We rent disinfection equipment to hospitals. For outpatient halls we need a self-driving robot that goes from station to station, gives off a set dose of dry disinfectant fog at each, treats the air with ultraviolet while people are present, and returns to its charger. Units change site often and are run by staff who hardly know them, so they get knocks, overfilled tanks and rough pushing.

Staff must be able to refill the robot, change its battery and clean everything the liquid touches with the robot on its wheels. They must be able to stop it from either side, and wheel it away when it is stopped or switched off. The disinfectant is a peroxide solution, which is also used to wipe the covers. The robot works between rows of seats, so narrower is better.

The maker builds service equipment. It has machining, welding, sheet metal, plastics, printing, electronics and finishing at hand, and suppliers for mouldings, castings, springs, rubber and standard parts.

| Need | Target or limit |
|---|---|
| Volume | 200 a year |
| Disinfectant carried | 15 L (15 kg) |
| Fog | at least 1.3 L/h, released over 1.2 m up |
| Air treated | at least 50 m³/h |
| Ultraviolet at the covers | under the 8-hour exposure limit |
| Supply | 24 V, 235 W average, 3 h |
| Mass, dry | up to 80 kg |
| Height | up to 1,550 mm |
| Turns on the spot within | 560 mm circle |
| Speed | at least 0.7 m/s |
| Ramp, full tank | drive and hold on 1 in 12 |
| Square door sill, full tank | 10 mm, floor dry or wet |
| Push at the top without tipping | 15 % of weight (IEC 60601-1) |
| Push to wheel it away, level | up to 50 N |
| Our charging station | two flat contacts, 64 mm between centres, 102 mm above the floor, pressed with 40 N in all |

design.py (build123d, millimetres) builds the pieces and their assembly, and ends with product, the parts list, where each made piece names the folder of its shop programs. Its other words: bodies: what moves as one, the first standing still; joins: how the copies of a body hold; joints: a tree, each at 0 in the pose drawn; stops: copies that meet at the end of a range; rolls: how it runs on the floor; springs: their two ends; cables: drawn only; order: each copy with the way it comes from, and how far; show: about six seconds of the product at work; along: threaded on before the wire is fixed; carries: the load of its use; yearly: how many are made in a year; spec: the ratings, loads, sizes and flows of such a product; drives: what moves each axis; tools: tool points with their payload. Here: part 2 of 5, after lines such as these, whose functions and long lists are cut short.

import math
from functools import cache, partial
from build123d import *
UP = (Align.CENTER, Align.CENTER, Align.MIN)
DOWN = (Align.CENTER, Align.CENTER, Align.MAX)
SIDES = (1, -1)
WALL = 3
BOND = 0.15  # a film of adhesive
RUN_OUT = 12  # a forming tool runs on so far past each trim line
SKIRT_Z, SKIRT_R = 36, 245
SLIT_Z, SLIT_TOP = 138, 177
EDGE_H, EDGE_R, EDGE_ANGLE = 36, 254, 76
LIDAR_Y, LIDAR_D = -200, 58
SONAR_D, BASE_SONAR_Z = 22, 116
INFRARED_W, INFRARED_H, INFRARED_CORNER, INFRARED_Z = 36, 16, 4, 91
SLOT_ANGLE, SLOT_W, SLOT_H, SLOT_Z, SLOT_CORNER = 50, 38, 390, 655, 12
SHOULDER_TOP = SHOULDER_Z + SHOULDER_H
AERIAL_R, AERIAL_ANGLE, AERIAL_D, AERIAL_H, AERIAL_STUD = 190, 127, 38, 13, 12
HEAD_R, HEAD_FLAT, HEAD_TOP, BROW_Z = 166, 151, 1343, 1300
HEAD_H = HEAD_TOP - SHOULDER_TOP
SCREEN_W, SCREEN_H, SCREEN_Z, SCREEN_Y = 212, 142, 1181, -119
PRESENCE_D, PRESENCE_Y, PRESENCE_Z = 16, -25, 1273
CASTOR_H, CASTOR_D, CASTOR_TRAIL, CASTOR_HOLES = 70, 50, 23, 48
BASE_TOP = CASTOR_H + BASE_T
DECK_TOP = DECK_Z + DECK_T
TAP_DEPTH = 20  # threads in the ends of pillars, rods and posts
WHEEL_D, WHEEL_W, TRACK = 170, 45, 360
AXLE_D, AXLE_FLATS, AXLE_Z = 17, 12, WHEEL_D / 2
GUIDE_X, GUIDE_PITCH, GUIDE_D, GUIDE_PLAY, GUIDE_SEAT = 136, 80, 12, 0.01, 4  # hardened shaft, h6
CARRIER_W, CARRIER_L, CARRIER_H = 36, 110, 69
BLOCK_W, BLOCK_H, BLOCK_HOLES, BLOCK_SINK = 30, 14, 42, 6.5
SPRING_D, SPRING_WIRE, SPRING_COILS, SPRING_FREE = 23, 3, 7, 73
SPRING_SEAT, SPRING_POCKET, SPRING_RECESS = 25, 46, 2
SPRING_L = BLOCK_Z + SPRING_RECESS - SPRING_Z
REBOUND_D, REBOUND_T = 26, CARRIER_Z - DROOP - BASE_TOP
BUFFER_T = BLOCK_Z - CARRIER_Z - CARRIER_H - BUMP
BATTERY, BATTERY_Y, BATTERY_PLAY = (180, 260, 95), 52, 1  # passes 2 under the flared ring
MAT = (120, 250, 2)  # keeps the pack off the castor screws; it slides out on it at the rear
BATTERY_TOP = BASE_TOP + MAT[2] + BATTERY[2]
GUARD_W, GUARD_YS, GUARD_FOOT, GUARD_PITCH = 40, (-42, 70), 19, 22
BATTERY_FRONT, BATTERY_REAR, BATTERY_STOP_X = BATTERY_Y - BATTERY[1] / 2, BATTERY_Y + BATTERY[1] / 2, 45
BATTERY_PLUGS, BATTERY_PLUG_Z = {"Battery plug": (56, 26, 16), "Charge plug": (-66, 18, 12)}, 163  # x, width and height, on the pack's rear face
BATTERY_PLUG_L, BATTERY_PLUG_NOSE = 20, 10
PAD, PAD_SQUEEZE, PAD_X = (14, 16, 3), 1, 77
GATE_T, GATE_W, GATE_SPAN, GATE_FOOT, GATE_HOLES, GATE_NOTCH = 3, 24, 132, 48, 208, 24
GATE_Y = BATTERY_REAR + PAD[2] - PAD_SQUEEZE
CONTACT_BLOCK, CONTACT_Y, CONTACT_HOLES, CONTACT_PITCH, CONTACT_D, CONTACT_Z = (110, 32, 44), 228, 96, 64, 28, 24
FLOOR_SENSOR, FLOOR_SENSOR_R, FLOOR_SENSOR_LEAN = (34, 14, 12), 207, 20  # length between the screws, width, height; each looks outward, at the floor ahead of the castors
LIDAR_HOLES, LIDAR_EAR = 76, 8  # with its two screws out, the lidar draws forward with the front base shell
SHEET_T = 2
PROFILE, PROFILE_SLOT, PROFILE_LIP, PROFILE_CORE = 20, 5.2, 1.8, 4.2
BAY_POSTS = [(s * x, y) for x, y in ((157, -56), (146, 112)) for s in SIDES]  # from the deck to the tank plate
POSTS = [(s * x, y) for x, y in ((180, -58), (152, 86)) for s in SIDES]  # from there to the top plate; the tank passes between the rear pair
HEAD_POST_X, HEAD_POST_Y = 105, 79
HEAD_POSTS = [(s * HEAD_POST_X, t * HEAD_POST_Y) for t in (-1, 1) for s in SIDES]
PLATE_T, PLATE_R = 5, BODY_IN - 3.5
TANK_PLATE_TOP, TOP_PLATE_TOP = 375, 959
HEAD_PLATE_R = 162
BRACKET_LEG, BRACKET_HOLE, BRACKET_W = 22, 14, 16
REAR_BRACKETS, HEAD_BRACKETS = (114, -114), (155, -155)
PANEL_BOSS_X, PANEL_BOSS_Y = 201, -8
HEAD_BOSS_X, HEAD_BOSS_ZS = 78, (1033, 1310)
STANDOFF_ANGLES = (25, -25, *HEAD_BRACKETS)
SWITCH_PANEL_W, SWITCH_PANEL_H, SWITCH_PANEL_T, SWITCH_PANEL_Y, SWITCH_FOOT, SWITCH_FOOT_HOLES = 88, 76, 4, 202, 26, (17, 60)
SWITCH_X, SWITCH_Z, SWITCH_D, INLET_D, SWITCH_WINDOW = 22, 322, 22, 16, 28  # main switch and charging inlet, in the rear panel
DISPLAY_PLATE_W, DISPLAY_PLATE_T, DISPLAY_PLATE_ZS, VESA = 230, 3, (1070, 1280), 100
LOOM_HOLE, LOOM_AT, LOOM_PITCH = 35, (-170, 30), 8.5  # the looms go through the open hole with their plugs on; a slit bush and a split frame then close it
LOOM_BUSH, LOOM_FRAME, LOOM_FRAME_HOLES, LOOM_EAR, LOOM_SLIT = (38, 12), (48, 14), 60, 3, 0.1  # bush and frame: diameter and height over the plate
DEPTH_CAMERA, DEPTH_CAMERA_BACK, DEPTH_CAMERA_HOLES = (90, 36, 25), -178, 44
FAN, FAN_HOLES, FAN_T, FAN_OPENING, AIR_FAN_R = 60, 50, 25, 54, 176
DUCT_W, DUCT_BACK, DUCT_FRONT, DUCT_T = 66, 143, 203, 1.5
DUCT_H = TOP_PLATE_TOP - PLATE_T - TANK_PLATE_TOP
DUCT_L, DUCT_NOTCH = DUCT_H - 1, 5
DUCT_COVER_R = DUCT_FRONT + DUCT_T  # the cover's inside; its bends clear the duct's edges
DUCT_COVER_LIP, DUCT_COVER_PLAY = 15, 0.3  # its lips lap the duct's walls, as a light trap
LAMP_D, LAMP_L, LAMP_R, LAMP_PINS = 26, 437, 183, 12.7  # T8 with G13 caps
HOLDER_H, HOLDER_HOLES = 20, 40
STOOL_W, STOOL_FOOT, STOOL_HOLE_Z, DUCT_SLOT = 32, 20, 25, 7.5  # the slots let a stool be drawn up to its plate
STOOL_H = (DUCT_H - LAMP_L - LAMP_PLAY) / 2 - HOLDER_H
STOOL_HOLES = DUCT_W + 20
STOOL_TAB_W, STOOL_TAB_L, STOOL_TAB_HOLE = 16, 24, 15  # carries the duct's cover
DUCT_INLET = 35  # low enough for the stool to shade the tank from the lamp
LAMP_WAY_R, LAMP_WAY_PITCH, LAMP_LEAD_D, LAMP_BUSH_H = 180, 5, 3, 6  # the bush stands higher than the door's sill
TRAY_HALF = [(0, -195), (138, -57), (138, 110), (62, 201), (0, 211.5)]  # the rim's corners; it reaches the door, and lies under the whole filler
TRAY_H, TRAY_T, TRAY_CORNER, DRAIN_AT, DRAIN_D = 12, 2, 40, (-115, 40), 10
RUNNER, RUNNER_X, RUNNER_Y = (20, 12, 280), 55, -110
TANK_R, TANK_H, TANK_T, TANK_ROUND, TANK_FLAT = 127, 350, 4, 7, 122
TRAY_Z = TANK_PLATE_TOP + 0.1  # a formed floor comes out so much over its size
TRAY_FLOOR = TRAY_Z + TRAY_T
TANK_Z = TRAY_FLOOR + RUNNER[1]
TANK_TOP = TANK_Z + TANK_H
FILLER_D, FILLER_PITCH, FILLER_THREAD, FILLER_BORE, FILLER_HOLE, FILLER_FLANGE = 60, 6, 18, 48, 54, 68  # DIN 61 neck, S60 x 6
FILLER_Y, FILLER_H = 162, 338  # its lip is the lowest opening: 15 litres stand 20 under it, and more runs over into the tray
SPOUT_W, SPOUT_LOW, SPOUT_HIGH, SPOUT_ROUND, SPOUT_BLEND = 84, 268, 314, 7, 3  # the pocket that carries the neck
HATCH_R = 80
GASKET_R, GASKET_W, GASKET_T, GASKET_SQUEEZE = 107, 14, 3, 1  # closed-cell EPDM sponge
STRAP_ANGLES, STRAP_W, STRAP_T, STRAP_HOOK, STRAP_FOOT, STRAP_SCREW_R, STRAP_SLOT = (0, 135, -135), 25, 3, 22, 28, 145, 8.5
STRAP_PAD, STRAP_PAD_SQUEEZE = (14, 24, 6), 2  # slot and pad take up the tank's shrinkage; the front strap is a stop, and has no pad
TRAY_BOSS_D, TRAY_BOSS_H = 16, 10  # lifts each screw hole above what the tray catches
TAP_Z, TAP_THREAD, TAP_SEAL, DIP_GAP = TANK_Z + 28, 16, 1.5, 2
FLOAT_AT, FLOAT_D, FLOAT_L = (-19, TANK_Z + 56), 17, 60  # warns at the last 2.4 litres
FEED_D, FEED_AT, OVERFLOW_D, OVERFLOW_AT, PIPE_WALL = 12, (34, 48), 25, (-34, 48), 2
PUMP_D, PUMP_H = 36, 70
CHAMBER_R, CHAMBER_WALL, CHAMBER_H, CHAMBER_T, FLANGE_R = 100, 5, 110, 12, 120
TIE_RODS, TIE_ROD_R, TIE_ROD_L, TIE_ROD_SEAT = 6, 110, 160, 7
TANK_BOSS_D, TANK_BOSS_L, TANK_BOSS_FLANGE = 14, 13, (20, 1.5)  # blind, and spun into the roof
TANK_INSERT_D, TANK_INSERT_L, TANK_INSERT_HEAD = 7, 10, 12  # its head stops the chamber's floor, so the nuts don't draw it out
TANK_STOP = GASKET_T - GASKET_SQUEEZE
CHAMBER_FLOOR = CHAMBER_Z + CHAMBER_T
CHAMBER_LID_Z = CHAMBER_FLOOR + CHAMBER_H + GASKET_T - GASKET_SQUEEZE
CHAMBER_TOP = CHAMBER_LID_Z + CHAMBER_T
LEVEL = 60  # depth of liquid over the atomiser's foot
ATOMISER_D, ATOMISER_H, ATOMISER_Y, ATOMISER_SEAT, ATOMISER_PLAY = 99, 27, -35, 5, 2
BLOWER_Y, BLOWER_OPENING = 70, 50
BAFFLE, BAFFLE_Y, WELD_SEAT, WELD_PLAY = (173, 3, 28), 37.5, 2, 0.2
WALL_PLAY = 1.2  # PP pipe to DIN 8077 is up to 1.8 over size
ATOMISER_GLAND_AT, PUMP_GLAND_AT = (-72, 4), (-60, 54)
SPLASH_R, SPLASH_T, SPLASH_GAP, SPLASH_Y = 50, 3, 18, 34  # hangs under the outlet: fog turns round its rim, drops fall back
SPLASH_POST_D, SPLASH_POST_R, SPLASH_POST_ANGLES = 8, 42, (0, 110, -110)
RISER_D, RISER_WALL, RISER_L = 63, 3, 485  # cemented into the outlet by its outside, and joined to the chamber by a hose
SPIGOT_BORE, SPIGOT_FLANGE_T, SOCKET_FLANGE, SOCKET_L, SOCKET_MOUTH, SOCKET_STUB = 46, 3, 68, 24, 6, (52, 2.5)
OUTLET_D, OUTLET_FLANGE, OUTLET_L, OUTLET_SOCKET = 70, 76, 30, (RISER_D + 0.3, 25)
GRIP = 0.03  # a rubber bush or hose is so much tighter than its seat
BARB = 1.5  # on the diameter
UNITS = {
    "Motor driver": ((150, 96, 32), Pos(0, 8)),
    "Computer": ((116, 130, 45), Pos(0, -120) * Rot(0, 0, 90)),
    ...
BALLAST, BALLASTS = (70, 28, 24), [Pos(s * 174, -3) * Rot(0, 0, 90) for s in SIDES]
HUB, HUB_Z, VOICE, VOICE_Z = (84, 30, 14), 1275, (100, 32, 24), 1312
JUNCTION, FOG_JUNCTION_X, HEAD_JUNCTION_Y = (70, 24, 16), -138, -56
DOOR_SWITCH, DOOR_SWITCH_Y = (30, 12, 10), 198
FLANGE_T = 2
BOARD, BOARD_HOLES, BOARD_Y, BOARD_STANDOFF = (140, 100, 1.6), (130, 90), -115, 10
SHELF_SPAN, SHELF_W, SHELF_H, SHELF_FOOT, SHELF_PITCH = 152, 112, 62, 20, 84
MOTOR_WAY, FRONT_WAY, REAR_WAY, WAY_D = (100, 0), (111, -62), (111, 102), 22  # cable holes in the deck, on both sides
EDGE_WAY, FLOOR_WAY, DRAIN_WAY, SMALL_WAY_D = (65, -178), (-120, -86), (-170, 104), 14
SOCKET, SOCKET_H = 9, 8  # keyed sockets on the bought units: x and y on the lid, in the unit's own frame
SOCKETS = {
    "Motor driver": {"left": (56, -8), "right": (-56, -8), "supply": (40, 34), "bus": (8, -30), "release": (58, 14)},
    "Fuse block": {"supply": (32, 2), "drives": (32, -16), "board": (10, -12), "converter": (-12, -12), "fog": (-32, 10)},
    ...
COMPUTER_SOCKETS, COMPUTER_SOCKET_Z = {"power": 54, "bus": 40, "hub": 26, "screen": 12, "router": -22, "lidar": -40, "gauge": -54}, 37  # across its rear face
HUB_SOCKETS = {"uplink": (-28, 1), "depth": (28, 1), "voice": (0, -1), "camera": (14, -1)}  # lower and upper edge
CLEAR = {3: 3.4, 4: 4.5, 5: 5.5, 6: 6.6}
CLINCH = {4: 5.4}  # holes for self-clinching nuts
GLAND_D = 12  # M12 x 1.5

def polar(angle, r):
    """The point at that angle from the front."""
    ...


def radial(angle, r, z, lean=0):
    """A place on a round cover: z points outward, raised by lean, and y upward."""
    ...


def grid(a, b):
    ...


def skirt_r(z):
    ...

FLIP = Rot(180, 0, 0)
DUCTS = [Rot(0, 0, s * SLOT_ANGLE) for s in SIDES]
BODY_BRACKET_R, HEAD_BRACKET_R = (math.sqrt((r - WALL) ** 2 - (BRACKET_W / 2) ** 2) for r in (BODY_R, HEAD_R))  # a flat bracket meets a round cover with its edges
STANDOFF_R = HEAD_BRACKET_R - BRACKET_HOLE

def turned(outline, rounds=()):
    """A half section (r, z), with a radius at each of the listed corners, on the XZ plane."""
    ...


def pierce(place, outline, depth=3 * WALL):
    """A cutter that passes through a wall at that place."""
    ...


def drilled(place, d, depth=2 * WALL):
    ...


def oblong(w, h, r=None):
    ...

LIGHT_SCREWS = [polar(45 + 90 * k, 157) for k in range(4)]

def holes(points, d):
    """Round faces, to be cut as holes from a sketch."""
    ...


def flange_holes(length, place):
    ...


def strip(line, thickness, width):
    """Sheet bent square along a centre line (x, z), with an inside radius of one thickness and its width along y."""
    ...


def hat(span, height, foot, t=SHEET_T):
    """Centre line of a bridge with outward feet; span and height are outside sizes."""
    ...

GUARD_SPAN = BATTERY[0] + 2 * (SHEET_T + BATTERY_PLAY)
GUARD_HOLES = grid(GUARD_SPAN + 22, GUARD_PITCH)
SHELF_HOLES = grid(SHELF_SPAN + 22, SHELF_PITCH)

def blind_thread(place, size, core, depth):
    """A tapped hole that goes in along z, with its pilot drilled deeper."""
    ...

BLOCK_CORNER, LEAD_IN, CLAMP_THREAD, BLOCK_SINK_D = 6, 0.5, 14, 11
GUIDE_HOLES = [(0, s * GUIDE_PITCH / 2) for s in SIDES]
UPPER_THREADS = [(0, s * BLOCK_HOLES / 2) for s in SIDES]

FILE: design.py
@cache
def make_upper_block():
    with BuildPart() as block:
        with BuildSketch():
            RectangleRounded(BLOCK_W, CARRIER_L, BLOCK_CORNER)
            add(holes(UPPER_THREADS, 6), mode=Mode.SUBTRACT)
        extrude(amount=BLOCK_H)
        with Locations(Pos(0, 0, BLOCK_H)), Locations(*GUIDE_HOLES):
            CounterBoreHole(CLEAR[6] / 2, BLOCK_SINK_D / 2, BLOCK_SINK)
        with Locations(*GUIDE_HOLES):
            Cylinder(GUIDE_D / 2, GUIDE_SEAT, align=UP, mode=Mode.SUBTRACT)
        Cylinder(SPRING_SEAT / 2, SPRING_RECESS, align=UP, mode=Mode.SUBTRACT)
        chamfer([e for e in block.edges().group_by(Axis.Z)[0].filter_by(GeomType.CIRCLE) if abs(e.length - math.pi * GUIDE_D) < 0.01], LEAD_IN)
    return block.part


def tube(outer, wall, length):
    with BuildPart() as pipe:
        with BuildSketch():
            Circle(outer / 2)
            Circle(outer / 2 - wall, mode=Mode.SUBTRACT)
        extrude(amount=length)
    return pipe.part


@cache
def make_suspension_spring():
    return tube(SPRING_D, SPRING_WIRE, SPRING_L)


@cache
def make_rebound_washer():
    return tube(REBOUND_D, (REBOUND_D - GUIDE_D) / 2, REBOUND_T)


@cache
def make_bump_buffer():  # 70 Shore A; two give 1 mm under the whole robot
    return tube(REBOUND_D, (REBOUND_D - GUIDE_D) / 2, BUFFER_T)


GUARD_LINE = hat(GUARD_SPAN, BATTERY_TOP - BASE_TOP + BATTERY_PLAY + SHEET_T, GUARD_FOOT)


@cache
def make_battery_guard():
    with BuildPart() as guard:
        add(strip(GUARD_LINE, SHEET_T, GUARD_W))
        add([drilled(Pos(*point), CLINCH[4]) for point in GUARD_HOLES], mode=Mode.SUBTRACT)
    return guard.part


@cache
def make_battery_mat():
    with BuildPart() as mat:
        with BuildSketch():
            RectangleRounded(*MAT[:2], 6)
        extrude(amount=MAT[2])
    return mat.part


@cache
def make_battery_pad():
    with BuildPart() as pad:
        with BuildSketch():
            RectangleRounded(*PAD[:2], 2)
        extrude(amount=PAD[2])
    return pad.part


CONTACT_SEAT, CONTACT_HEAD, CONTACT_THREAD = 12, 4, 14
CONTACT_SHANK = CONTACT_SEAT + 0.05  # knurled
CONTACT_HOLE_PLACES = [Pos(s * CONTACT_HOLES / 2, BRACKET_HOLE - CONTACT_BLOCK[2] / 2, CONTACT_BLOCK[1]) * FLIP for s in SIDES]
CONTACT_SEATS = [(s * CONTACT_PITCH / 2, CONTACT_Z - CONTACT_BLOCK[2] / 2) for s in SIDES]


@cache
def make_contact_block():  # lies on its outer face
    with BuildPart() as block:
        with BuildSketch():
            RectangleRounded(CONTACT_BLOCK[0], CONTACT_BLOCK[2], 3)
            add(holes(CONTACT_SEATS, CONTACT_SEAT), mode=Mode.SUBTRACT)
        extrude(amount=CONTACT_BLOCK[1])
        add([blind_thread(place, 4, 3.3, CONTACT_THREAD) for place in CONTACT_HOLE_PLACES], mode=Mode.SUBTRACT)
    return block.part


GATE_H = CONTACT_Y - CONTACT_BLOCK[1] / 2 - GATE_Y
GATE_LINE = hat(GATE_SPAN, GATE_H, GATE_FOOT, GATE_T)


@cache
def make_battery_gate():  # its y points downward in the robot
    with BuildPart() as gate:
        add(strip(GATE_LINE, GATE_T, GATE_W))
        add([drilled(Pos(s * x / 2, 0, z), CLEAR[4]) for s in SIDES for x, z in ((GATE_HOLES, 0), (CONTACT_HOLES, GATE_H))], mode=Mode.SUBTRACT)
        for s in SIDES:  # notches keep it 4 clear of the contacts' lugs
            add(pierce(Pos(s * CONTACT_PITCH / 2, BRACKET_HOLE - CONTACT_Z - GATE_NOTCH / 2, GATE_H), oblong(GATE_NOTCH, 2 * GATE_NOTCH, 10)), mode=Mode.SUBTRACT)
    return gate.part


CONTACT_L = CONTACT_BLOCK[1] + 0.3  # stands proud, so that the lug is clamped on brass


@cache
def make_charging_contact():
    with BuildPart() as contact:
        Cylinder(CONTACT_D / 2, CONTACT_HEAD, align=DOWN)
        Cylinder(CONTACT_SHANK / 2, CONTACT_L, align=UP)
        ends = contact.edges().filter_by(GeomType.CIRCLE).sort_by(Axis.Z)
        chamfer([ends[0], ends[-1]], 1)
        add(blind_thread(Pos(0, 0, CONTACT_L) * FLIP, 5, 4.2, CONTACT_THREAD), mode=Mode.SUBTRACT)
    return contact.part


SHELF_LINE = hat(SHELF_SPAN, SHELF_H, SHELF_FOOT)


@cache
def make_board_shelf():
    with BuildPart() as shelf:
        add(strip(SHELF_LINE, SHEET_T, SHELF_W))
        add([drilled(Pos(*point), CLEAR[4]) for point in SHELF_HOLES], mode=Mode.SUBTRACT)
        add([drilled(Pos(*point, SHELF_H), CLEAR[3]) for point in grid(*BOARD_HOLES)], mode=Mode.SUBTRACT)
    return shelf.part


@cache
def make_control_board():
    with BuildPart() as board:
        with BuildSketch():
            Rectangle(*BOARD[:2])
            add(holes(grid(*BOARD_HOLES), 3.2), mode=Mode.SUBTRACT)
        extrude(amount=BOARD[2])
    return board.part


# ---------------------------------------------------------------- frame

BAY_POST_L, POST_L, HEAD_POST_L = TANK_PLATE_TOP - PLATE_T - DECK_TOP, DUCT_H, HEAD_TOP - PLATE_T - TOP_PLATE_TOP
GROOVE = [(PROFILE_SLOT / 2, PROFILE / 2), (PROFILE_SLOT / 2, PROFILE / 2 - PROFILE_LIP), (5.5, PROFILE / 2 - PROFILE_LIP), (5.5, 6.4), (2.8, 3.7)]
PROFILE_SIDE = [(PROFILE / 2 - 0.6, PROFILE / 2), *GROOVE, *[(-x, y) for x, y in GROOVE[::-1]], (0.6 - PROFILE / 2, PROFILE / 2)]
PROFILE_OUTLINE = [(x * c - y * s, x * s + y * c) for c, s in ((1, 0), (0, 1), (-1, 0), (0, -1)) for x, y in PROFILE_SIDE]


def post(length):
    with BuildPart() as profile:
        with BuildSketch():
            Polygon(*PROFILE_OUTLINE, align=None)
            Circle(PROFILE_CORE / 2, mode=Mode.SUBTRACT)
        extrude(amount=length)
        with Locations(Pos(), Pos(0, 0, length) * FLIP):
            Cylinder(2.5, TAP_DEPTH, align=UP, mode=Mode.SUBTRACT)
    return profile.part


@cache
def make_bay_post():
    return post(BAY_POST_L)


@cache
def make_frame_post():
    return post(POST_L)


@cache
def make_head_post():
    return post(HEAD_POST_L)


def angle_line(leg, t):
    return [(t / 2, leg), (t / 2, t / 2), (leg, t / 2)]


def angle_bracket(leg, t, width, hole, size):
    """The leg along z takes a clinch nut; the leg along x has a clearance hole."""
    with BuildPart() as bracket:
        add(strip(angle_line(leg, t), t, width))
        add([drilled(Pos(0, 0, hole) * Rot(0, 90, 0), CLINCH[size]), drilled(Pos(hole, 0, 0), CLEAR[size])], mode=Mode.SUBTRACT)
    return bracket.part


@cache
def make_cover_bracket():
    return angle_bracket(BRACKET_LEG, SHEET_T, BRACKET_W, BRACKET_HOLE, 4)


SWITCH_PANEL_PLACE = Pos(0, SWITCH_PANEL_Y, TANK_PLATE_TOP - PLATE_T) * Rot(0, 0, -90) * FLIP
SWITCH_LINE = [(SWITCH_PANEL_T / 2, SWITCH_PANEL_H), (SWITCH_PANEL_T / 2, SWITCH_PANEL_T / 2), (SWITCH_FOOT, SWITCH_PANEL_T / 2)]
SWITCH_FOOT_SEATS = [Pos(SWITCH_FOOT_HOLES[0], s * SWITCH_FOOT_HOLES[1] / 2, SWITCH_PANEL_T) for s in SIDES]
SWITCH_PLACE, INLET_PLACE = (Pos(s * SWITCH_X, SWITCH_PANEL_Y - SWITCH_PANEL_T, SWITCH_Z) * Rot(-90, 0, 0) for s in SIDES)


@cache
def make_switch_panel():
    with BuildPart() as panel:
        add(strip(SWITCH_LINE, SWITCH_PANEL_T, SWITCH_PANEL_W))
        add([drilled(seat, CLEAR[4]) for seat in SWITCH_FOOT_SEATS], mode=Mode.SUBTRACT)
        add([drilled(SWITCH_PANEL_PLACE.inverse() * place, d + 0.3) for place, d in ((SWITCH_PLACE, SWITCH_D), (INLET_PLACE, INLET_D))], mode=Mode.SUBTRACT)
    return panel.part


SWITCH_PANEL_SCREWS = [tuple((SWITCH_PANEL_PLACE * seat).position)[:2] for seat in SWITCH_FOOT_SEATS]
PANEL_BRACKET_SCREWS = [(s * PANEL_BOSS_X, PANEL_BOSS_Y + BRACKET_HOLE) for s in SIDES]
REAR_BRACKET_SCREWS = [polar(a, BODY_BRACKET_R - BRACKET_HOLE) for a in REAR_BRACKETS]
STOOL_SCREWS = [point for duct in DUCTS for point in flange_holes(STOOL_HOLES, duct * Pos(0, -LAMP_R))]
LAMP_WAYS = [polar(s * SLOT_ANGLE, LAMP_WAY_R) for s in SIDES]
STRAP_SCREWS = [polar(a, STRAP_SCREW_R) for a in STRAP_ANGLES]
AIR_FANS = [duct * Pos(0, -AIR_FAN_R, TOP_PLATE_TOP) for duct in DUCTS]
AIR_FAN_PLACES = [fan * Pos(0, 0, FAN_T) * FLIP for fan in AIR_FANS]  # struts up, to draw from the ducts; the blower has its struts down
AIR_FAN_SCREWS = [tuple((fan * Pos(*hole)).position)[:2] for fan in AIR_FANS for hole in grid(FAN_HOLES, FAN_HOLES)]
DOOR_SWITCH_PLACE = Pos(0, DOOR_SWITCH_Y, TOP_PLATE_TOP - PLATE_T) * FLIP
JUNCTIONS = [Pos(FOG_JUNCTION_X, 0, TOP_PLATE_TOP - PLATE_T) * Rot(0, 0, 90) * FLIP, Pos(0, HEAD_JUNCTION_Y, TOP_PLATE_TOP)]
MODULE_SCREWS = flange_holes(DOOR_SWITCH[0], DOOR_SWITCH_PLACE) + [point for place in JUNCTIONS for point in flange_holes(JUNCTION[0], place)]
CAMERA_BRACKET_SCREWS = [(s * DEPTH_CAMERA_HOLES / 2, DEPTH_CAMERA_BACK + BRACKET_HOLE) for s in SIDES]
STANDOFFS = [polar(a, STANDOFF_R) for a in STANDOFF_ANGLES]
LOOM_SCREWS = flange_holes(LOOM_FRAME_HOLES, Pos(*LOOM_AT) * Rot(0, 0, 90))


@cache
def make_tank_plate():  # the roof of the electronics bay: a screw with sealant or a bush closes every hole, and what misses the tray runs out over the door's sill
    with BuildPart() as plate:
        with BuildSketch():
            Circle(PLATE_R)
            add(holes([LOOM_AT], LOOM_HOLE) + holes([DRAIN_AT, *LAMP_WAYS], SMALL_WAY_D), mode=Mode.SUBTRACT)
            add(holes(BAY_POSTS + POSTS, CLEAR[5]) + holes(STOOL_SCREWS + PANEL_BRACKET_SCREWS, CLEAR[4]), mode=Mode.SUBTRACT)
            add(holes(STRAP_SCREWS + SWITCH_PANEL_SCREWS + REAR_BRACKET_SCREWS + LOOM_SCREWS, 4), mode=Mode.SUBTRACT)
        extrude(amount=PLATE_T)
    return plate.part


@cache
def make_top_plate():
    with BuildPart() as plate:
        with BuildSketch():
            Circle(PLATE_R)
            add(holes([polar(s * SLOT_ANGLE, AIR_FAN_R) for s in SIDES], FAN_OPENING) + holes([LOOM_AT], LOOM_HOLE) + holes([(0, 0)], RISER_D + 2), mode=Mode.SUBTRACT)
            add(holes(POSTS + HEAD_POSTS, CLEAR[5]) + holes(STOOL_SCREWS + STANDOFFS + CAMERA_BRACKET_SCREWS + PANEL_BRACKET_SCREWS, CLEAR[4]), mode=Mode.SUBTRACT)
            add(holes(REAR_BRACKET_SCREWS + MODULE_SCREWS + AIR_FAN_SCREWS + LOOM_SCREWS, 4), mode=Mode.SUBTRACT)
        extrude(amount=PLATE_T)
    return plate.part


HEAD_WAY = (0, -62)


@cache
def make_head_plate():
    with BuildPart() as plate:
        with BuildSketch():
            Circle(HEAD_PLATE_R)
            add(holes([(0, 0)], RISER_D + 1) + holes([HEAD_WAY], WAY_D) + holes(HEAD_POSTS, CLEAR[5]) + holes(LIGHT_SCREWS, CLEAR[4]) + holes(STANDOFFS[2:], 4), mode=Mode.SUBTRACT)
        extrude(amount=PLATE_T)
    return plate.part


DISPLAY_PLATE_SCREWS = [(s * HEAD_POST_X, z) for z in DISPLAY_PLATE_ZS for s in SIDES]
VESA_SCREWS = [(x, SCREEN_Z + z) for x, z in grid(VESA, VESA)]
HEAD_BOSS_SCREWS = [(s * HEAD_BOSS_X, z) for z in HEAD_BOSS_ZS for s in SIDES]


@cache
def make_display_plate():  # its y is the height above the screen's centre
    with BuildPart() as plate:
        with BuildSketch():
            with Locations((0, SHOULDER_TOP + 3 - SCREEN_Z)):
                RectangleRounded(DISPLAY_PLATE_W, HEAD_H - PLATE_T - 9, 4, align=(Align.CENTER, Align.MIN))
            openings = holes([(0, SCREEN_Z)], LOOM_HOLE) + holes([(0, VOICE_Z)], SMALL_WAY_D) + holes(DISPLAY_PLATE_SCREWS, CLEAR[5]) + holes(VESA_SCREWS + HEAD_BOSS_SCREWS, CLEAR[4])
            openings += holes(flange_holes(HUB[0], Pos(0, HUB_Z)) + flange_holes(VOICE[0], Pos(0, VOICE_Z)), CLINCH[4])
            with Locations((0, -SCREEN_Z)):
                add(openings, mode=Mode.SUBTRACT)
        extrude(amount=DISPLAY_PLATE_T)
    return plate.part


# ---------------------------------------------------------------- ultraviolet ducts

DUCT_DEPTH = DUCT_FRONT - DUCT_BACK
DUCT_LINE = [(s * (DUCT_W - DUCT_T) / 2, z) for s, z in ((-1, DUCT_DEPTH), (-1, DUCT_T / 2), (1, DUCT_T / 2), (1, DUCT_DEPTH))]
DUCT_COVER_LINE = [(s * ((DUCT_W + DUCT_T) / 2 + DUCT_COVER_PLAY), z) for s, z in ((-1, -DUCT_COVER_LIP), (-1, DUCT_T / 2), (1, DUCT_T / 2), (1, -DUCT_COVER_LIP))]
STOOL_LINE = hat(DUCT_W - 2 * DUCT_T, STOOL_H, STOOL_FOOT)
STOOL_TAB = Pos(0, LAMP_R - DUCT_COVER_R, STOOL_H) * Rot(0, 0, 90) * FLIP  # the outer corner of its bend
STOOL_TAB_SEAT = STOOL_TAB * Pos(0, 0, STOOL_TAB_HOLE) * Rot(0, -90, 0)


@cache
def make_lamp_duct():  # stands along y, open toward z
    with BuildPart() as duct:
        add(strip(DUCT_LINE, DUCT_T, DUCT_L))
        for s in SIDES:
            with Locations((0, s * DUCT_H / 2, LAMP_R - DUCT_BACK + 10)):  # notches for the stool's feet
                Box(2 * DUCT_W, 2 * DUCT_NOTCH, STOOL_W + 22, mode=Mode.SUBTRACT)
            add(pierce(Pos(0, s * (DUCT_H / 2 - STOOL_HOLE_Z), LAMP_R - DUCT_BACK) * Rot(0, 90, 0) * Rot(0, 0, 90), oblong(DUCT_SLOT, CLEAR[4]), DUCT_W), mode=Mode.SUBTRACT)
        with Locations((0, -DUCT_H / 2, 0)):  # the air comes in round the back of its foot
            Box(2 * DUCT_W, 2 * DUCT_INLET, 2 * (LAMP_R - DUCT_BACK - STOOL_W / 2), mode=Mode.SUBTRACT)
    return duct.part


@cache
def make_duct_cover():  # shuts the lamp in, so that its UV-C reaches neither the window nor the front panel
    with BuildPart() as cover:
        add(strip(DUCT_COVER_LINE, DUCT_T, DUCT_L))
        with GridLocations(DUCT_W, DUCT_H, 2, 2):  # notches for the stools' feet, right through the bends
            Box(3 * DUCT_T, 2 * DUCT_NOTCH, 3 * DUCT_COVER_LIP, mode=Mode.SUBTRACT)
        with BuildSketch():
            with GridLocations(0, DUCT_H - 2 * (STOOL_H - STOOL_TAB_HOLE), 1, 2):
                SlotOverall(DUCT_SLOT, CLEAR[4], rotation=90)
        extrude(amount=DUCT_T, mode=Mode.SUBTRACT)
    return cover.part


@cache
def make_lamp_stool():
    with BuildPart() as stool:
        add(strip(STOOL_LINE, SHEET_T, STOOL_W))
        add(STOOL_TAB * strip(angle_line(STOOL_TAB_L, SHEET_T), SHEET_T, STOOL_TAB_W))
        add(drilled(STOOL_TAB_SEAT, CLINCH[4]), mode=Mode.SUBTRACT)
        add([drilled(Pos(s * x / 2, 0, z), CLINCH[4]) for s in SIDES for x, z in ((STOOL_HOLES, 0), (HOLDER_HOLES, STOOL_H))], mode=Mode.SUBTRACT)
        add(drilled(Pos(0, 0, STOOL_HOLE_Z) * Rot(0, 90, 0), CLINCH[4], DUCT_W / 2 + 1), mode=Mode.SUBTRACT)
    return stool.part


# ---------------------------------------------------------------- tank and fog system

TRAY_LEAN, TRAY_ROUND = 10, 5


@cache
def tray_form(inset):
    """The tray upside down, as it lies on its tool, with its floor's underside at z = 0."""
    corners = [(x, -y) for x, y in TRAY_HALF] + [(-x, -y) for x, y in TRAY_HALF[-2:0:-1]]
    with BuildPart() as form:
        with BuildSketch(Plane.XY.offset(-TRAY_H - RUN_OUT)) as rim:
            Polygon(*corners[::-1], align=None)
            fillet(rim.vertices(), TRAY_CORNER)
            offset(amount=RUN_OUT * math.tan(math.radians(TRAY_LEAN)) - inset)
        extrude(amount=TRAY_H + RUN_OUT - inset, taper=TRAY_LEAN)
        fillet(form.edges().group_by(Axis.Z)[-1], TRAY_ROUND - inset)
    return form.part


TRAY_PLACE = Pos(0, 0, TRAY_Z) * FLIP
TRAY_HOLES = [(Pos(x, -y), d) for (x, y), d in [*((p, CLEAR[4]) for p in STRAP_SCREWS), (DRAIN_AT, DRAIN_D + 0.1)]]


@cache
def make_drip_tray():
    with BuildPart() as tray:
        add(tray_form(0))
        add(tray_form(TRAY_T), mode=Mode.SUBTRACT)
        split(bisect_by=Plane.XY.offset(-TRAY_H))
        add([drilled(place, d, 3) for place, d in TRAY_HOLES], mode=Mode.SUBTRACT)
    return tray.part


@cache
def make_tray_boss():
    return tube(TRAY_BOSS_D, (TRAY_BOSS_D - CLEAR[4]) / 2, TRAY_BOSS_H)


@cache
def make_tray_runner():
    with BuildPart() as runner:
        Box(*RUNNER, align=UP)
    return runner.part


SPOUT_L = 25

@cache
def make_drain_spout():
    return tube(DRAIN_D, PIPE_WALL, SPOUT_L)


@cache
def tank_form(inset):
    with BuildPart() as pocket:
        with BuildSketch(Plane.XY.offset(SPOUT_LOW + inset)):
            with Locations((0, FILLER_Y / 2)):
                SlotCenterToCenter(FILLER_Y, SPOUT_W - 2 * inset, rotation=90)
        extrude(amount=SPOUT_HIGH - SPOUT_LOW - 2 * inset)
        fillet(pocket.edges().filter_by(Plane.XY), SPOUT_ROUND - inset)
    with BuildPart() as form:
        with BuildSketch(Plane.XY.offset(inset)) as plan:
            Circle(TANK_R - inset)
            with Locations((0, TANK_FLAT - inset)):  # a flat at the rear for the tap and the float switch
                Rectangle(TANK_R, TANK_R, align=(Align.CENTER, Align.MIN), mode=Mode.SUBTRACT)
            fillet(plan.vertices(), 2 * TANK_ROUND - inset)
        extrude(amount=TANK_H - 2 * inset)
        fillet(form.edges().filter_by(Plane.XY), TANK_ROUND - inset)
        add(pocket.part)
        fillet(form.edges(Select.NEW), SPOUT_BLEND + inset)
    return form.part


TAP_PLACE = radial(180, TANK_FLAT, TAP_Z)
FLOAT_PLACE = Pos(FLOAT_AT[0], 0) * radial(180, TANK_FLAT, FLOAT_AT[1])
TAP_HOLE = TAP_THREAD + 0.25
TIE_ROD_HOLES = [polar((k + 0.5) * 360 / TIE_RODS, TIE_ROD_R) for k in range(TIE_RODS)]
IN_TANK, TANK_BOSS_HOLE = Pos(0, 0, -TANK_Z), TANK_BOSS_D + 0.25


@cache
def make_tank():
    with BuildPart() as tank:
        add(tank_form(0))
        add(tank_form(TANK_T), mode=Mode.SUBTRACT)
        add(drilled(Pos(0, FILLER_Y, SPOUT_HIGH), FILLER_HOLE), mode=Mode.SUBTRACT)
        add([drilled(Pos(0, 0, TANK_H), 2 * HATCH_R), *(drilled(Pos(*point, TANK_H), TANK_BOSS_HOLE) for point in TIE_ROD_HOLES)], mode=Mode.SUBTRACT)
        add([drilled(IN_TANK * place, TAP_HOLE) for place in (TAP_PLACE, FLOAT_PLACE)], mode=Mode.SUBTRACT)
    return tank.part


STRAP_Z = TRAY_FLOOR + TRAY_BOSS_H
STRAP_H = CHAMBER_FLOOR + STRAP_PAD[2] - STRAP_PAD_SQUEEZE - STRAP_Z
STRAP_LINE = [(TANK_R + x, z + STRAP_T / 2) for x, z in ((STRAP_FOOT, 0), (STRAP_T / 2, 0), (STRAP_T / 2, STRAP_H), (-STRAP_HOOK, STRAP_H))]


@cache
def make_tank_strap():
    with BuildPart() as strap:
        add(strip(STRAP_LINE, STRAP_T, STRAP_W))
        add(pierce(Pos(STRAP_SCREW_R, 0), oblong(STRAP_SLOT, CLEAR[4])), mode=Mode.SUBTRACT)
    return strap.part


@cache
def make_strap_pad():
    with BuildPart() as pad:
        with BuildSketch():
            RectangleRounded(*STRAP_PAD[:2], 2)
        extrude(amount=STRAP_PAD[2])
    return pad.part


PUMP_Z, PUMP_SOCKET, PUMP_ENTRY, PUMP_GRIP = TANK_Z + TANK_T + BOND, 15, 12, 0.2  # the pump slides on its pipe until it stands on the floor
FEED_Z, OVERFLOW_Z = PUMP_Z + PUMP_H - PUMP_ENTRY, TANK_TOP - 8
FEED_L = CHAMBER_FLOOR - FEED_Z  # ends flush, so that the chamber drains back through the pump when that stops
OVERFLOW_L = CHAMBER_FLOOR - ATOMISER_SEAT + LEVEL - OVERFLOW_Z  # also the tank's breather, and the way for the pump's lead


@cache
def make_feed_pipe():
    return tube(FEED_D, PIPE_WALL, FEED_L)


@cache
def make_overflow_pipe():
    return tube(OVERFLOW_D, PIPE_WALL, OVERFLOW_L)


BLOWER_SCREWS = [(x, BLOWER_Y + y) for x, y in grid(FAN_HOLES, FAN_HOLES)]
PIPE_HOLES = [(FEED_AT, FEED_D + 2 * WELD_PLAY), (OVERFLOW_AT, OVERFLOW_D + 2 * WELD_PLAY)]
LID_OPENINGS = [((0, 0), SOCKET_STUB[0] + 2 * WELD_PLAY), ((0, BLOWER_Y), BLOWER_OPENING)]
SPLASH_POSTS, SPLASH_HOLE = [polar(a, SPLASH_POST_R) for a in SPLASH_POST_ANGLES], SPLASH_POST_D + 2 * WELD_PLAY
WALL_SEAT = (CHAMBER_R + WALL_PLAY, CHAMBER_R - CHAMBER_WALL - WALL_PLAY)


def chamber_flange(openings):
    with BuildSketch(mode=Mode.PRIVATE) as flange:
        Circle(FLANGE_R)
        add(holes(TIE_ROD_HOLES, CLEAR[6]) + [hole for point, d in openings for hole in holes([point], d)], mode=Mode.SUBTRACT)
    return flange.sketch


@cache
def make_chamber_floor():
    with BuildPart() as floor:
        extrude(chamber_flange(PIPE_HOLES), CHAMBER_T)
        with Locations((0, ATOMISER_Y, CHAMBER_T)):  # the atomiser stands in it by its weight, and lifts out
            Cylinder((ATOMISER_D + ATOMISER_PLAY) / 2, ATOMISER_SEAT, align=DOWN, mode=Mode.SUBTRACT)
        with BuildSketch(Plane.XY.offset(CHAMBER_T)):
            Circle(WALL_SEAT[0])
            Circle(WALL_SEAT[1], mode=Mode.SUBTRACT)
        extrude(amount=-WELD_SEAT, mode=Mode.SUBTRACT)
    return floor.part


@cache
def make_chamber_wall():
    return tube(2 * CHAMBER_R, CHAMBER_WALL, CHAMBER_H + WELD_SEAT)


@cache
def make_chamber_gasket():  # under the lid; the tie rods centre it
    return tube(2 * GASKET_R, GASKET_W, GASKET_T)


@cache
def make_tank_gasket():  # under the floor; the bosses centre it
    return tube(2 * TIE_ROD_R - TANK_BOSS_FLANGE[0], GASKET_W, GASKET_T)


@cache
def make_chamber_lid():
    with BuildPart() as lid:
        with BuildSketch():
            add(chamber_flange(LID_OPENINGS))
            add(holes(BLOWER_SCREWS, 4) + holes([PUMP_GLAND_AT, ATOMISER_GLAND_AT], GLAND_D) + holes(SPLASH_POSTS, SPLASH_HOLE), mode=Mode.SUBTRACT)
        extrude(amount=CHAMBER_T)
    return lid.part


@cache
def make_baffle():
    with BuildPart() as baffle:
        Box(BAFFLE[0], BAFFLE[2], BAFFLE[1], align=UP)
    return baffle.part


@cache
def make_splash_guard():  # comes off with the lid
    with BuildPart() as guard:
        with BuildSketch():
            Circle(SPLASH_R)
            with Locations((0, SPLASH_Y)):  # a flat along the baffle
                Rectangle(2 * SPLASH_R, SPLASH_R, align=(Align.CENTER, Align.MIN), mode=Mode.SUBTRACT)
            add(holes(SPLASH_POSTS, SPLASH_HOLE), mode=Mode.SUBTRACT)
        extrude(amount=SPLASH_T)
    return guard.part


SPLASH_Z = CHAMBER_LID_Z - SPLASH_GAP - SPLASH_T
SPLASH_POST_L = CHAMBER_TOP - SPLASH_Z


@cache
def make_splash_post():
    with BuildPart() as rod:
        Cylinder(SPLASH_POST_D / 2, SPLASH_POST_L, align=UP)
    return rod.part


SOCKET_BORE = [(SPIGOT_BORE + 2 * SOCKET_MOUTH, 0), (SPIGOT_BORE, SOCKET_MOUTH)]  # diameter and depth; the cone sheds condensate inward
OUTLET_BORE = [(OUTLET_SOCKET[0] + 2, 0), (OUTLET_SOCKET[0], 1), OUTLET_SOCKET, (SPIGOT_BORE, OUTLET_SOCKET[1])]


def spigot(d, length, flange, bore, stub=(0, 0)):
    """A flange under z = 0, a nose above it, and a stub that locates it."""
    foot = -SPIGOT_FLANGE_T - stub[1]
    outside = [(d / 2 - 1, length), (d / 2, length - 1), (d / 2, 0), (flange / 2, 0), (flange / 2, -SPIGOT_FLANGE_T)]
    outside += [(stub[0] / 2, -SPIGOT_FLANGE_T), (stub[0] / 2, foot)] if stub[1] else []
    with BuildPart() as nose:
        revolve(turned([*[(size / 2, length - depth) for size, depth in bore], (SPIGOT_BORE / 2, foot), *outside[::-1]]), Axis.Z)
    return nose.part


@cache
def make_riser_socket():
    return spigot(RISER_D, SOCKET_L, SOCKET_FLANGE, SOCKET_BORE, SOCKET_STUB)


@cache
def make_fog_outlet():
    return spigot(OUTLET_D, OUTLET_L, OUTLET_FLANGE, OUTLET_BORE)


@cache
def make_riser():
    return tube(RISER_D, RISER_WALL, RISER_L)


# ---------------------------------------------------------------- standard parts

BUTTON_HEADS = {3: (5.7, 1.65, 2), 4: (7.6, 2.2, 2.5), 5: (9.5, 2.75, 3), 6: (10.5, 3.3, 4)}  # ISO 7380: diameter, height, key
CAP_HEADS = {5: (8.5, 5, 4), 6: (10, 6, 5)}  # ISO 4762
PAN_HEADS = {2.2: (4.2, 1.8)}


def socket_screw(d, length, head, height, key, crown):
    with BuildPart() as screw:
        revolve(turned([(0, -length), (0.4 * d, -length), (d / 2, 0.1 * d - length), (d / 2, 0), (head / 2, 0), *crown, (0, height)]), Axis.Z)
        with BuildSketch(Plane.XY.offset(height)):
            RegularPolygon(key / 2, 6, major_radius=False)
        extrude(amount=-0.55 * height, mode=Mode.SUBTRACT)
    return screw.part


@cache
def make_button_screw(d, length):
    head, height, key = BUTTON_HEADS[d]
    return socket_screw(d, length, head, height, key, [(head / 2, 0.15 * height), (0.39 * head, 0.65 * height), (0.62 * key, height)])


@cache
def make_cap_screw(d, length):
    head, height, key = CAP_HEADS[d]
    return socket_screw(d, length, head, height, key, [(head / 2, 0.9 * height), (0.45 * head, height)])


@cache
def make_tapping_screw(d, length):
    head, height = PAN_HEADS[d]
    with BuildPart() as screw:
        revolve(turned([(0, -length), (0.1 * d, -length), (d / 2, 0.8 * d - length), (d / 2, 0), (head / 2, 0), (head / 2, 0.55 * height), (head / 3, height), (0, height)]), Axis.Z)
        with Locations((0, 0, height)), PolarLocations(0, 2, angular_range=180):
            Box(head / 2, d / 5, height, mode=Mode.SUBTRACT)
    return screw.part


def hexagon(across, height, bore):
    with BuildPart() as nut:
        with BuildSketch():
            RegularPolygon(across / 2, 6, major_radius=False)
            Circle(bore / 2, mode=Mode.SUBTRACT)
        extrude(amount=height)
    return nut.part


@cache
def make_nylon_insert_nut():  # ISO 10511 M4
    with BuildPart() as nut:
        add([hexagon(7, 3.5, 4), tube(6.8, 1.4, 5)])
    return nut.part


def stack(*steps, bore=0):
    """Round steps (diameter, from z, to z) on one axis."""
    with BuildPart() as turned_part:
        for d, low, high in steps:
            with Locations((0, 0, low)):
                Cylinder(d / 2, high - low, align=UP)
        if bore:
            Hole(bore / 2)
    return turned_part.part


def barb(d, z, way):
    """A ridge on a pipe whose end lies at z, and which runs from there along way."""
    return Pos(0, 0, z) * Rot(90 - 90 * way, 0, 0) * Cone(d / 2, (d + BARB) / 2, 3.5, align=UP, mode=Mode.PRIVATE)


@cache
def make_clinch_nut(d):
    return stack((CLINCH[d], -0.9, 0), (7.9, 0, 2), bore=d)


SLOT_NUT_THREAD = 5  # thread diameter
SLOT_NUT_L = 11.5  # length along the groove
SLOT_NUT_W = 8  # width under the lips
SLOT_NUT_B = 3.7  # thickness under the lips
SLOT_NUT_EDGE = 2.4  # height of the upright sides, above the bevels
SLOT_NUT_NECK = 4.8  # width of the rib that stands in the opening
SLOT_NUT_RIB = 0.8  # height of that rib
SLOT_NUT_END = 4  # from the thread's axis to the near end
SLOT_NUT_BALL = 2  # diameter of the sprung ball
SLOT_NUT_OUT = 0.8  # the ball stands out, pressed in by the groove's floor


def make_slot_nut_nut():
    low = SLOT_NUT_W / 2 - (SLOT_NUT_B - SLOT_NUT_EDGE)  # half the width of the underside, between 45 degree bevels
    with BuildPart() as nut:
        with BuildSketch(Plane.YZ.offset(-SLOT_NUT_END)):
            with BuildLine():
                Polyline((-SLOT_NUT_W / 2, 0), (-SLOT_NUT_W / 2, -SLOT_NUT_EDGE), (-low, -SLOT_NUT_B), (low, -SLOT_NUT_B), (SLOT_NUT_W / 2, -SLOT_NUT_EDGE), (SLOT_NUT_W / 2, 0),
                         (SLOT_NUT_NECK / 2, 0), (SLOT_NUT_NECK / 2, SLOT_NUT_RIB), (-SLOT_NUT_NECK / 2, SLOT_NUT_RIB), (-SLOT_NUT_NECK / 2, 0), close=True)
            make_face()
        extrude(amount=SLOT_NUT_L)
        with Locations((SLOT_NUT_L - SLOT_NUT_END - SLOT_NUT_BALL / 2 - 0.6, 0, SLOT_NUT_BALL / 2 - SLOT_NUT_B - SLOT_NUT_OUT)):
            Sphere(SLOT_NUT_BALL / 2)  # the sprung ball, which presses on the groove's floor
        Cylinder(SLOT_NUT_THREAD / 2, 4 * SLOT_NUT_B, mode=Mode.SUBTRACT)
    return nut.part


SPACER_M = 3  # thread, major diameter
SPACER_L = 10  # length
SPACER_AF = 5.5  # width across flats
SPACER_DEPTH = 5.0  # thread depth from each end; half of L where it runs right through


def make_spacer_standoff():
    up = (Align.CENTER, Align.CENTER, Align.MIN)
    with BuildPart() as standoff:
        Cylinder(0.59 * SPACER_AF, SPACER_L, align=up)
        chamfer(standoff.edges().filter_by(GeomType.CIRCLE), 0.08 * SPACER_AF)  # turned ends, which cut the hexagon's corners
        with BuildSketch():
            RegularPolygon(SPACER_AF / 2, 6, major_radius=False, rotation=30)
        extrude(amount=SPACER_L, mode=Mode.INTERSECT)
        with Locations((0, 0, 0), (0, 0, SPACER_L - SPACER_DEPTH)):
            Cylinder(SPACER_M / 2, SPACER_DEPTH, align=up, mode=Mode.SUBTRACT)  # threads, at their major diameter
    return standoff.part


@cache
def make_tie_rod():
    with BuildPart() as rod:
        Cylinder(2.5, TIE_ROD_L, align=DOWN)
        chamfer(rod.edges().sort_by(Axis.Z)[0], 0.6)
    return rod.part


@cache
def make_thumb_nut():  # DIN 466 M5
    return stack((10, 0, 6.5), (20, 6.5, 11.5), bore=5)


@cache
def make_cable_gland():
    with BuildPart() as gland:
        add([stack((GLAND_D, -8, 5.5), (16.7, 5.5, 19), (13, 19, 22)), hexagon(15, 3.5, 6)])
        Hole(3)
    return gland.part


@cache
def make_cable_bush(hole, length=6):
    return stack((hole * (1 + GRIP), -length, 0), (hole + 3, 0, 1.5), bore=hole - 3)


@cache
def make_lamp_lead_bush():
    with BuildPart() as bush:
        add(stack((SMALL_WAY_D * (1 + GRIP), -6, 0), (SMALL_WAY_D + 3, 0, LAMP_BUSH_H)))
        with Locations(*LAMP_LEADS):
            Hole(LAMP_LEAD_D / 2)
    return bush.part


LAMP_LEADS = tuple((s * LAMP_WAY_PITCH / 2, 0) for s in SIDES)


@cache
def make_spout_bush():
    return stack((SMALL_WAY_D * (1 + GRIP), -PLATE_T, 0), (SMALL_WAY_D + 3, 0, 1.5), bore=DRAIN_D * (1 - GRIP))


def make_loom_bush(looms):
    """A way of its own size for each cable, slit to the rim; the middle one is slit to its neighbour."""
    with BuildPart() as bush:
        add(stack((LOOM_HOLE * (1 + GRIP), -PLATE_T, 0), (LOOM_BUSH[0] * (1 + GRIP), 0, LOOM_BUSH[1])))
        for column, row, d in looms.values():
            with Locations(Pos(column * LOOM_PITCH, row * LOOM_PITCH) * Rot(0, 0, math.degrees(math.atan2(row, column if column or row else -1)))):
                Hole(d / 2)
                Box(LOOM_HOLE, LOOM_SLIT, 4 * LOOM_BUSH[1], align=(Align.MIN, Align.CENTER, Align.CENTER), mode=Mode.SUBTRACT)
    return bush.part


@cache
def make_loom_frame():  # one of two halves, which latch together and squeeze the bush; the latches are left out
    with BuildPart() as half:
        with BuildSketch():
            SlotCenterToCenter(LOOM_FRAME_HOLES, 12)
            add(holes(flange_holes(LOOM_FRAME_HOLES, Pos()), CLEAR[4]), mode=Mode.SUBTRACT)
        extrude(amount=LOOM_EAR)
        Cylinder(LOOM_FRAME[0] / 2, LOOM_FRAME[1], align=UP)
        Cylinder(LOOM_BUSH[0] / 2, LOOM_BUSH[1], align=UP, mode=Mode.SUBTRACT)
        Hole(LOOM_BUSH[0] / 2 - 2)
        split(bisect_by=Plane.YZ)
    return half.part


@cache
def make_tank_insert():  # z = 0 is the tank's roof
    head = TANK_STOP - TANK_BOSS_FLANGE[1]
    with BuildPart() as insert:
        add(stack((TANK_INSERT_HEAD, head, TANK_STOP), (TANK_INSERT_D, -TANK_INSERT_L, head), (TANK_INSERT_D + 2, -TANK_INSERT_L, 2 - TANK_INSERT_L)))  # a foot anchors it
        with Locations((0, 0, TANK_STOP)):
            Cylinder(2.5, TANK_STOP + TANK_INSERT_L - 1.5, align=DOWN, mode=Mode.SUBTRACT)
    return insert.part


@cache
def make_tank_boss():  # moulded round its insert
    with BuildPart() as boss:
        add(stack((TANK_BOSS_D, -TANK_BOSS_L, 0), (TANK_BOSS_FLANGE[0], 0, TANK_BOSS_FLANGE[1])))
        add([make_tank_insert(), stack((TANK_INSERT_D, -TANK_INSERT_L, TANK_STOP))], mode=Mode.SUBTRACT)
    return boss.part


# ---------------------------------------------------------------- bought units

HUB_BEARING_Z, RIM_R, AIR_GAP_R, STATOR_TEETH = 8, 70, 63, 27
AXLE_END, AXLE_SHOULDER = -66, GUIDE_X + CARRIER_W / 2 - TRACK / 2


@cache
def make_hub_motor_stator():
    with BuildPart() as stator:
        add(stack((AXLE_D, AXLE_END, 18), (23, -HUB_BEARING_Z, HUB_BEARING_Z), (90, -2, 2)))
        with BuildSketch():  # laminations, with the mouths of the winding slots
            Circle(AIR_GAP_R - 0.7)
            Circle(40, mode=Mode.SUBTRACT)
            with PolarLocations(AIR_GAP_R - 1, STATOR_TEETH):
                Rectangle(4, 2.5, mode=Mode.SUBTRACT)
        extrude(amount=11, both=True)
        with PolarLocations(52, STATOR_TEETH):  # the coils' ends
            Box(14, 9, 30)
        with Locations(*[(s * (AXLE_FLATS + AXLE_D) / 2, 0, AXLE_SHOULDER) for s in SIDES]):
            Box(AXLE_D, 2 * AXLE_D, -AXLE_END, align=DOWN, mode=Mode.SUBTRACT)
    return stator.part


BRAKE_D, BRAKE_BORE, BRAKE_Z, BRAKE_L, BRAKE_DISC = 78, 48, 2, 12, 2.2


@cache
def make_hub_motor_brake():  # magnet, springs and armature on the stator's web; released, 0.3 from its disc
    with BuildPart() as brake:
        add(stack((BRAKE_D, BRAKE_Z, BRAKE_Z + BRAKE_L), bore=BRAKE_BORE))
    return brake.part


@cache
def make_hub_motor_rotor():
    half = [(24, 22), (28, 20), (RIM_R, 20)], [(15, 19), (15, 18), (17.5, 18), (17.5, HUB_BEARING_Z), (21, HUB_BEARING_Z), (23, 16.5), (66, 16.5), (66, 12), (AIR_GAP_R, 12)]
    outside, inside = ([*side, *[(r, -z) for r, z in side[::-1]]] for side in half)
    with BuildPart() as rotor:
        revolve(turned([(0, 22), *outside, (AXLE_D / 2 + 0.3, -22), (AXLE_D / 2 + 0.3, -19), *inside[::-1], (0, 19)]), Axis.Z)
        add(stack((BRAKE_D, 16.5 - BRAKE_DISC, 16.5), bore=BRAKE_BORE))  # the brake's disc
    return rotor.part


@cache
def make_hub_motor_tyre():
    with BuildPart() as tyre:
        section = [(RIM_R, -WHEEL_W / 2), (WHEEL_D / 2, -WHEEL_W / 2), (WHEEL_D / 2, WHEEL_W / 2), (RIM_R, WHEEL_W / 2)]
        revolve(turned(section, [(1, 9), (2, 9)]), Axis.Z)
        with Locations((0, 0, -6), (0, 0, 6)):  # tread grooves
            Torus(WHEEL_D / 2, 1.5, mode=Mode.SUBTRACT)
    return tyre.part


@cache
def make_hub_motor_bearing():  # 6003
    return stack((35, 0, 10), bore=AXLE_D + 0.06)


CASTOR_AXLE, CASTOR_CROWN, CASTOR_FORK = Location((-CASTOR_TRAIL, 0, CASTOR_D / 2 - CASTOR_H), (90, 0, 0)), -10, 25


@cache
def make_castor_plate():
    with BuildPart() as plate:
        with BuildSketch():
            RectangleRounded(60, 60, 5)
            add(holes(grid(CASTOR_HOLES, CASTOR_HOLES), 6.2), mode=Mode.SUBTRACT)
        extrude(amount=-2)
        add(stack((36, -5.6, -2), (8, -12.2, -5.6), (11, -14, -12.2)))  # upper ball race and king pin
    return plate.part


@cache
def make_castor_fork():
    with BuildPart() as fork:
        with BuildSketch(Plane.XZ):
            with Locations((-CASTOR_TRAIL, CASTOR_AXLE.position.Z)):
                Circle(8)
            with Locations((0, CASTOR_CROWN - 4)):
                Rectangle(40, 8)
            make_hull()
        extrude(amount=CASTOR_FORK / 2 + 2, both=True)
        with Locations((0, 0, CASTOR_CROWN - 2)):
            Box(2 * CASTOR_D, CASTOR_FORK, CASTOR_H, align=DOWN, mode=Mode.SUBTRACT)
        add([stack((40, CASTOR_CROWN, -5.8)), CASTOR_AXLE * stack((6, -18, 18), (10, 14.5, 18.4), (10, -18.4, -14.5))])
        with Locations((0, 0, CASTOR_CROWN)):
            Cylinder(4.1, 12, mode=Mode.SUBTRACT)
    return fork.part


@cache
def make_castor_wheel():
    with BuildPart() as wheel:
        with Locations(CASTOR_AXLE):
            Cylinder(CASTOR_D / 2, 20)
        fillet(wheel.edges().filter_by(GeomType.CIRCLE), 3)
        with Locations(CASTOR_AXLE):
            Cylinder(7, CASTOR_FORK - 0.4)
            Cylinder(3.1, 2 * CASTOR_FORK, mode=Mode.SUBTRACT)
    return wheel.part


CASES = {**{name: size for name, (size, _) in UNITS.items()}, "Lamp ballast": BALLAST, "USB hub": HUB, "Voice module": VOICE, "Junction box": JUNCTION, "Door switch": DOOR_SWITCH}


def sockets(name):
    """The foot of each socket on a unit, with z pointing out of it."""
    length, width, height = CASES[name]
    if name == "Computer":
        return {key: Pos(length / 2 - 6, y, COMPUTER_SOCKET_Z) * Rot(0, 90, 0) for key, y in COMPUTER_SOCKETS.items()}
    if name == "USB hub":
        return {key: Pos(x, side * width / 2, height - 6) * Rot(-90 * side, 0, 0) for key, (x, side) in HUB_SOCKETS.items()}
    return {key: Pos(x, y, height) for key, (x, y) in SOCKETS.get(name, {}).items()}


@cache
def make_case(name, ribs=0):
    """An electrical unit with a screw flange at each end, cooling ribs along its sides, and its sockets."""
    length, width, height = CASES[name]
    with BuildPart() as case:
        with BuildSketch():
            RectangleRounded(length + 12, width, 3)
            add(holes(flange_holes(length, Pos()), CLEAR[4]), mode=Mode.SUBTRACT)
        extrude(amount=FLANGE_T)
        with BuildSketch():
            RectangleRounded(length - 12, width, 3)
        extrude(amount=height)
        if ribs:
            with Locations((0, 0, FLANGE_T + 2)), GridLocations((length - 24) / ribs, width, ribs, 2):
                Box(3, 10, height, align=UP, mode=Mode.SUBTRACT)
        for place in sockets(name).values():
            with BuildSketch(Plane(place)) as socket:
                Rectangle(SOCKET, SOCKET)
                chamfer(socket.vertices().group_by(Axis.Y)[-1], 2)  # keyed by two cut corners
            extrude(amount=SOCKET_H)
    return case.part


@cache
def make_aerial():
    with BuildPart() as aerial:
        add(stack((AERIAL_STUD, -14, 0), (AERIAL_D, 0, AERIAL_H)))
        fillet(aerial.edges().sort_by(Axis.Z)[-1], 2.5)
    return aerial.part


def battery_socket(name):
    return Pos(BATTERY_PLUGS[name][0], BATTERY_REAR, BATTERY_PLUG_Z) * Rot(-90, 0, 0)


IN_BATTERY = Pos(0, -BATTERY_Y, -BASE_TOP - MAT[2])


def plug_nose(name, grip=0):
    """Keyed by two cut corners; the contacts' grip holds it in its socket."""
    _, width, height = BATTERY_PLUGS[name]
    with BuildSketch(mode=Mode.PRIVATE) as outline:
        Rectangle(width - 4 + grip, height - 4 + grip)
        chamfer(outline.vertices().group_by(Axis.X)[-1], 2)
    return extrude(outline.sketch, -BATTERY_PLUG_NOSE, mode=Mode.PRIVATE)


@cache
def make_battery_plug(name):
    with BuildPart() as body:
        with BuildSketch():
            RectangleRounded(*BATTERY_PLUGS[name][1:], 2)
        extrude(amount=BATTERY_PLUG_L)
        add(plug_nose(name, GRIP))
    return body.part


@cache
def make_battery():
    with BuildPart() as pack:
        with BuildSketch():
            RectangleRounded(*BATTERY[:2], 6)
        extrude(amount=BATTERY[2])
        chamfer(pack.edges().group_by(Axis.Z)[-1], 2)
        with Locations((0, BATTERY[1] / 2, 36)):  # the strap by which it is drawn out
            Box(100, 16, 20)
            Box(96, 12, 20, mode=Mode.SUBTRACT)
            Box(96, 6, 20, align=(Align.CENTER, Align.MAX, Align.CENTER))
        add([IN_BATTERY * battery_socket(name) * plug_nose(name) for name in BATTERY_PLUGS], mode=Mode.SUBTRACT)
    return pack.part


LIDAR_BODY = SLIT_Z - WALL - 1 - BASE_TOP


@cache
def make_lidar():
    with BuildPart() as lidar:
        with BuildSketch():
            RectangleRounded(LIDAR_D, LIDAR_D, 6)
        extrude(amount=LIDAR_BODY)
        head = [(0, 0), (LIDAR_D / 2, 0), (LIDAR_D / 2, 12), (23, 18), (20, 40), (0, 40)]
        add(Pos(0, 0, LIDAR_BODY) * revolve(turned(head, [(4, 2)]), Axis.Z, mode=Mode.PRIVATE))
        with BuildSketch():
            SlotCenterToCenter(LIDAR_HOLES, 14)
            add(holes(flange_holes(LIDAR_HOLES, Pos()), 4), mode=Mode.SUBTRACT)
        extrude(amount=LIDAR_EAR)
    return lidar.part


@cache
def make_safety_edge():
    low, high = SKIRT_R, skirt_r(SKIRT_Z + EDGE_H)
    section = turned([(low, 0), (EDGE_R, 0), (EDGE_R, EDGE_H), (high, EDGE_H)], [(1, 7), (2, 9)])
    with BuildPart() as edge:
        revolve(Rot(0, 0, -90 - EDGE_ANGLE) * section, Axis.Z, 2 * EDGE_ANGLE)
    return edge.part


@cache
def make_floor_sensor():  # hangs with z downward and y outward
    length, width, height = FLOOR_SENSOR
    with BuildPart() as sensor:
        with BuildSketch():
            RectangleRounded(length + 10, width, 3)
            add(holes(flange_holes(length, Pos()), CLEAR[4]), mode=Mode.SUBTRACT)
        extrude(amount=FLANGE_T)
        with BuildSketch():
            RectangleRounded(length - 12, width, 2)
        extrude(amount=height)
        with Locations(Pos(0, -width / 2, height) * Rot(-FLOOR_SENSOR_LEAN, 0, 0)):  # its face leans outward
            Box(length, 2 * width, height, align=(Align.CENTER, Align.MIN, Align.MIN), mode=Mode.SUBTRACT)
            with Locations((0, width / 2)), GridLocations(width / 2, 0, 2, 1):  # sender and receiver
                Cylinder(2.5, 2, mode=Mode.SUBTRACT)
    return sensor.part


SONAR_L = 20


@cache
def make_sonar():
    with BuildPart() as sonar:
        add(stack((SONAR_D + 0.5, -SONAR_L, 0), (SONAR_D + BARB, -8, -6.5), (SONAR_D + 4, 0, 1.5)))
        with Locations((0, 0, 1.5)):
            Cylinder(8, 1, mode=Mode.SUBTRACT)
    return sonar.part


@cache
def make_infrared_receiver():
    with BuildPart() as receiver:
        with BuildSketch():
            RectangleRounded(INFRARED_W, INFRARED_H, INFRARED_CORNER)
        extrude(amount=-9)
    return receiver.part


@cache
def make_presence_sensor():
    with BuildPart() as sensor:
        add(stack((PRESENCE_D, -16, 0), (21, 0, 10)))
        fillet(sensor.edges().sort_by(Axis.Z)[-1], 8)
    return sensor.part
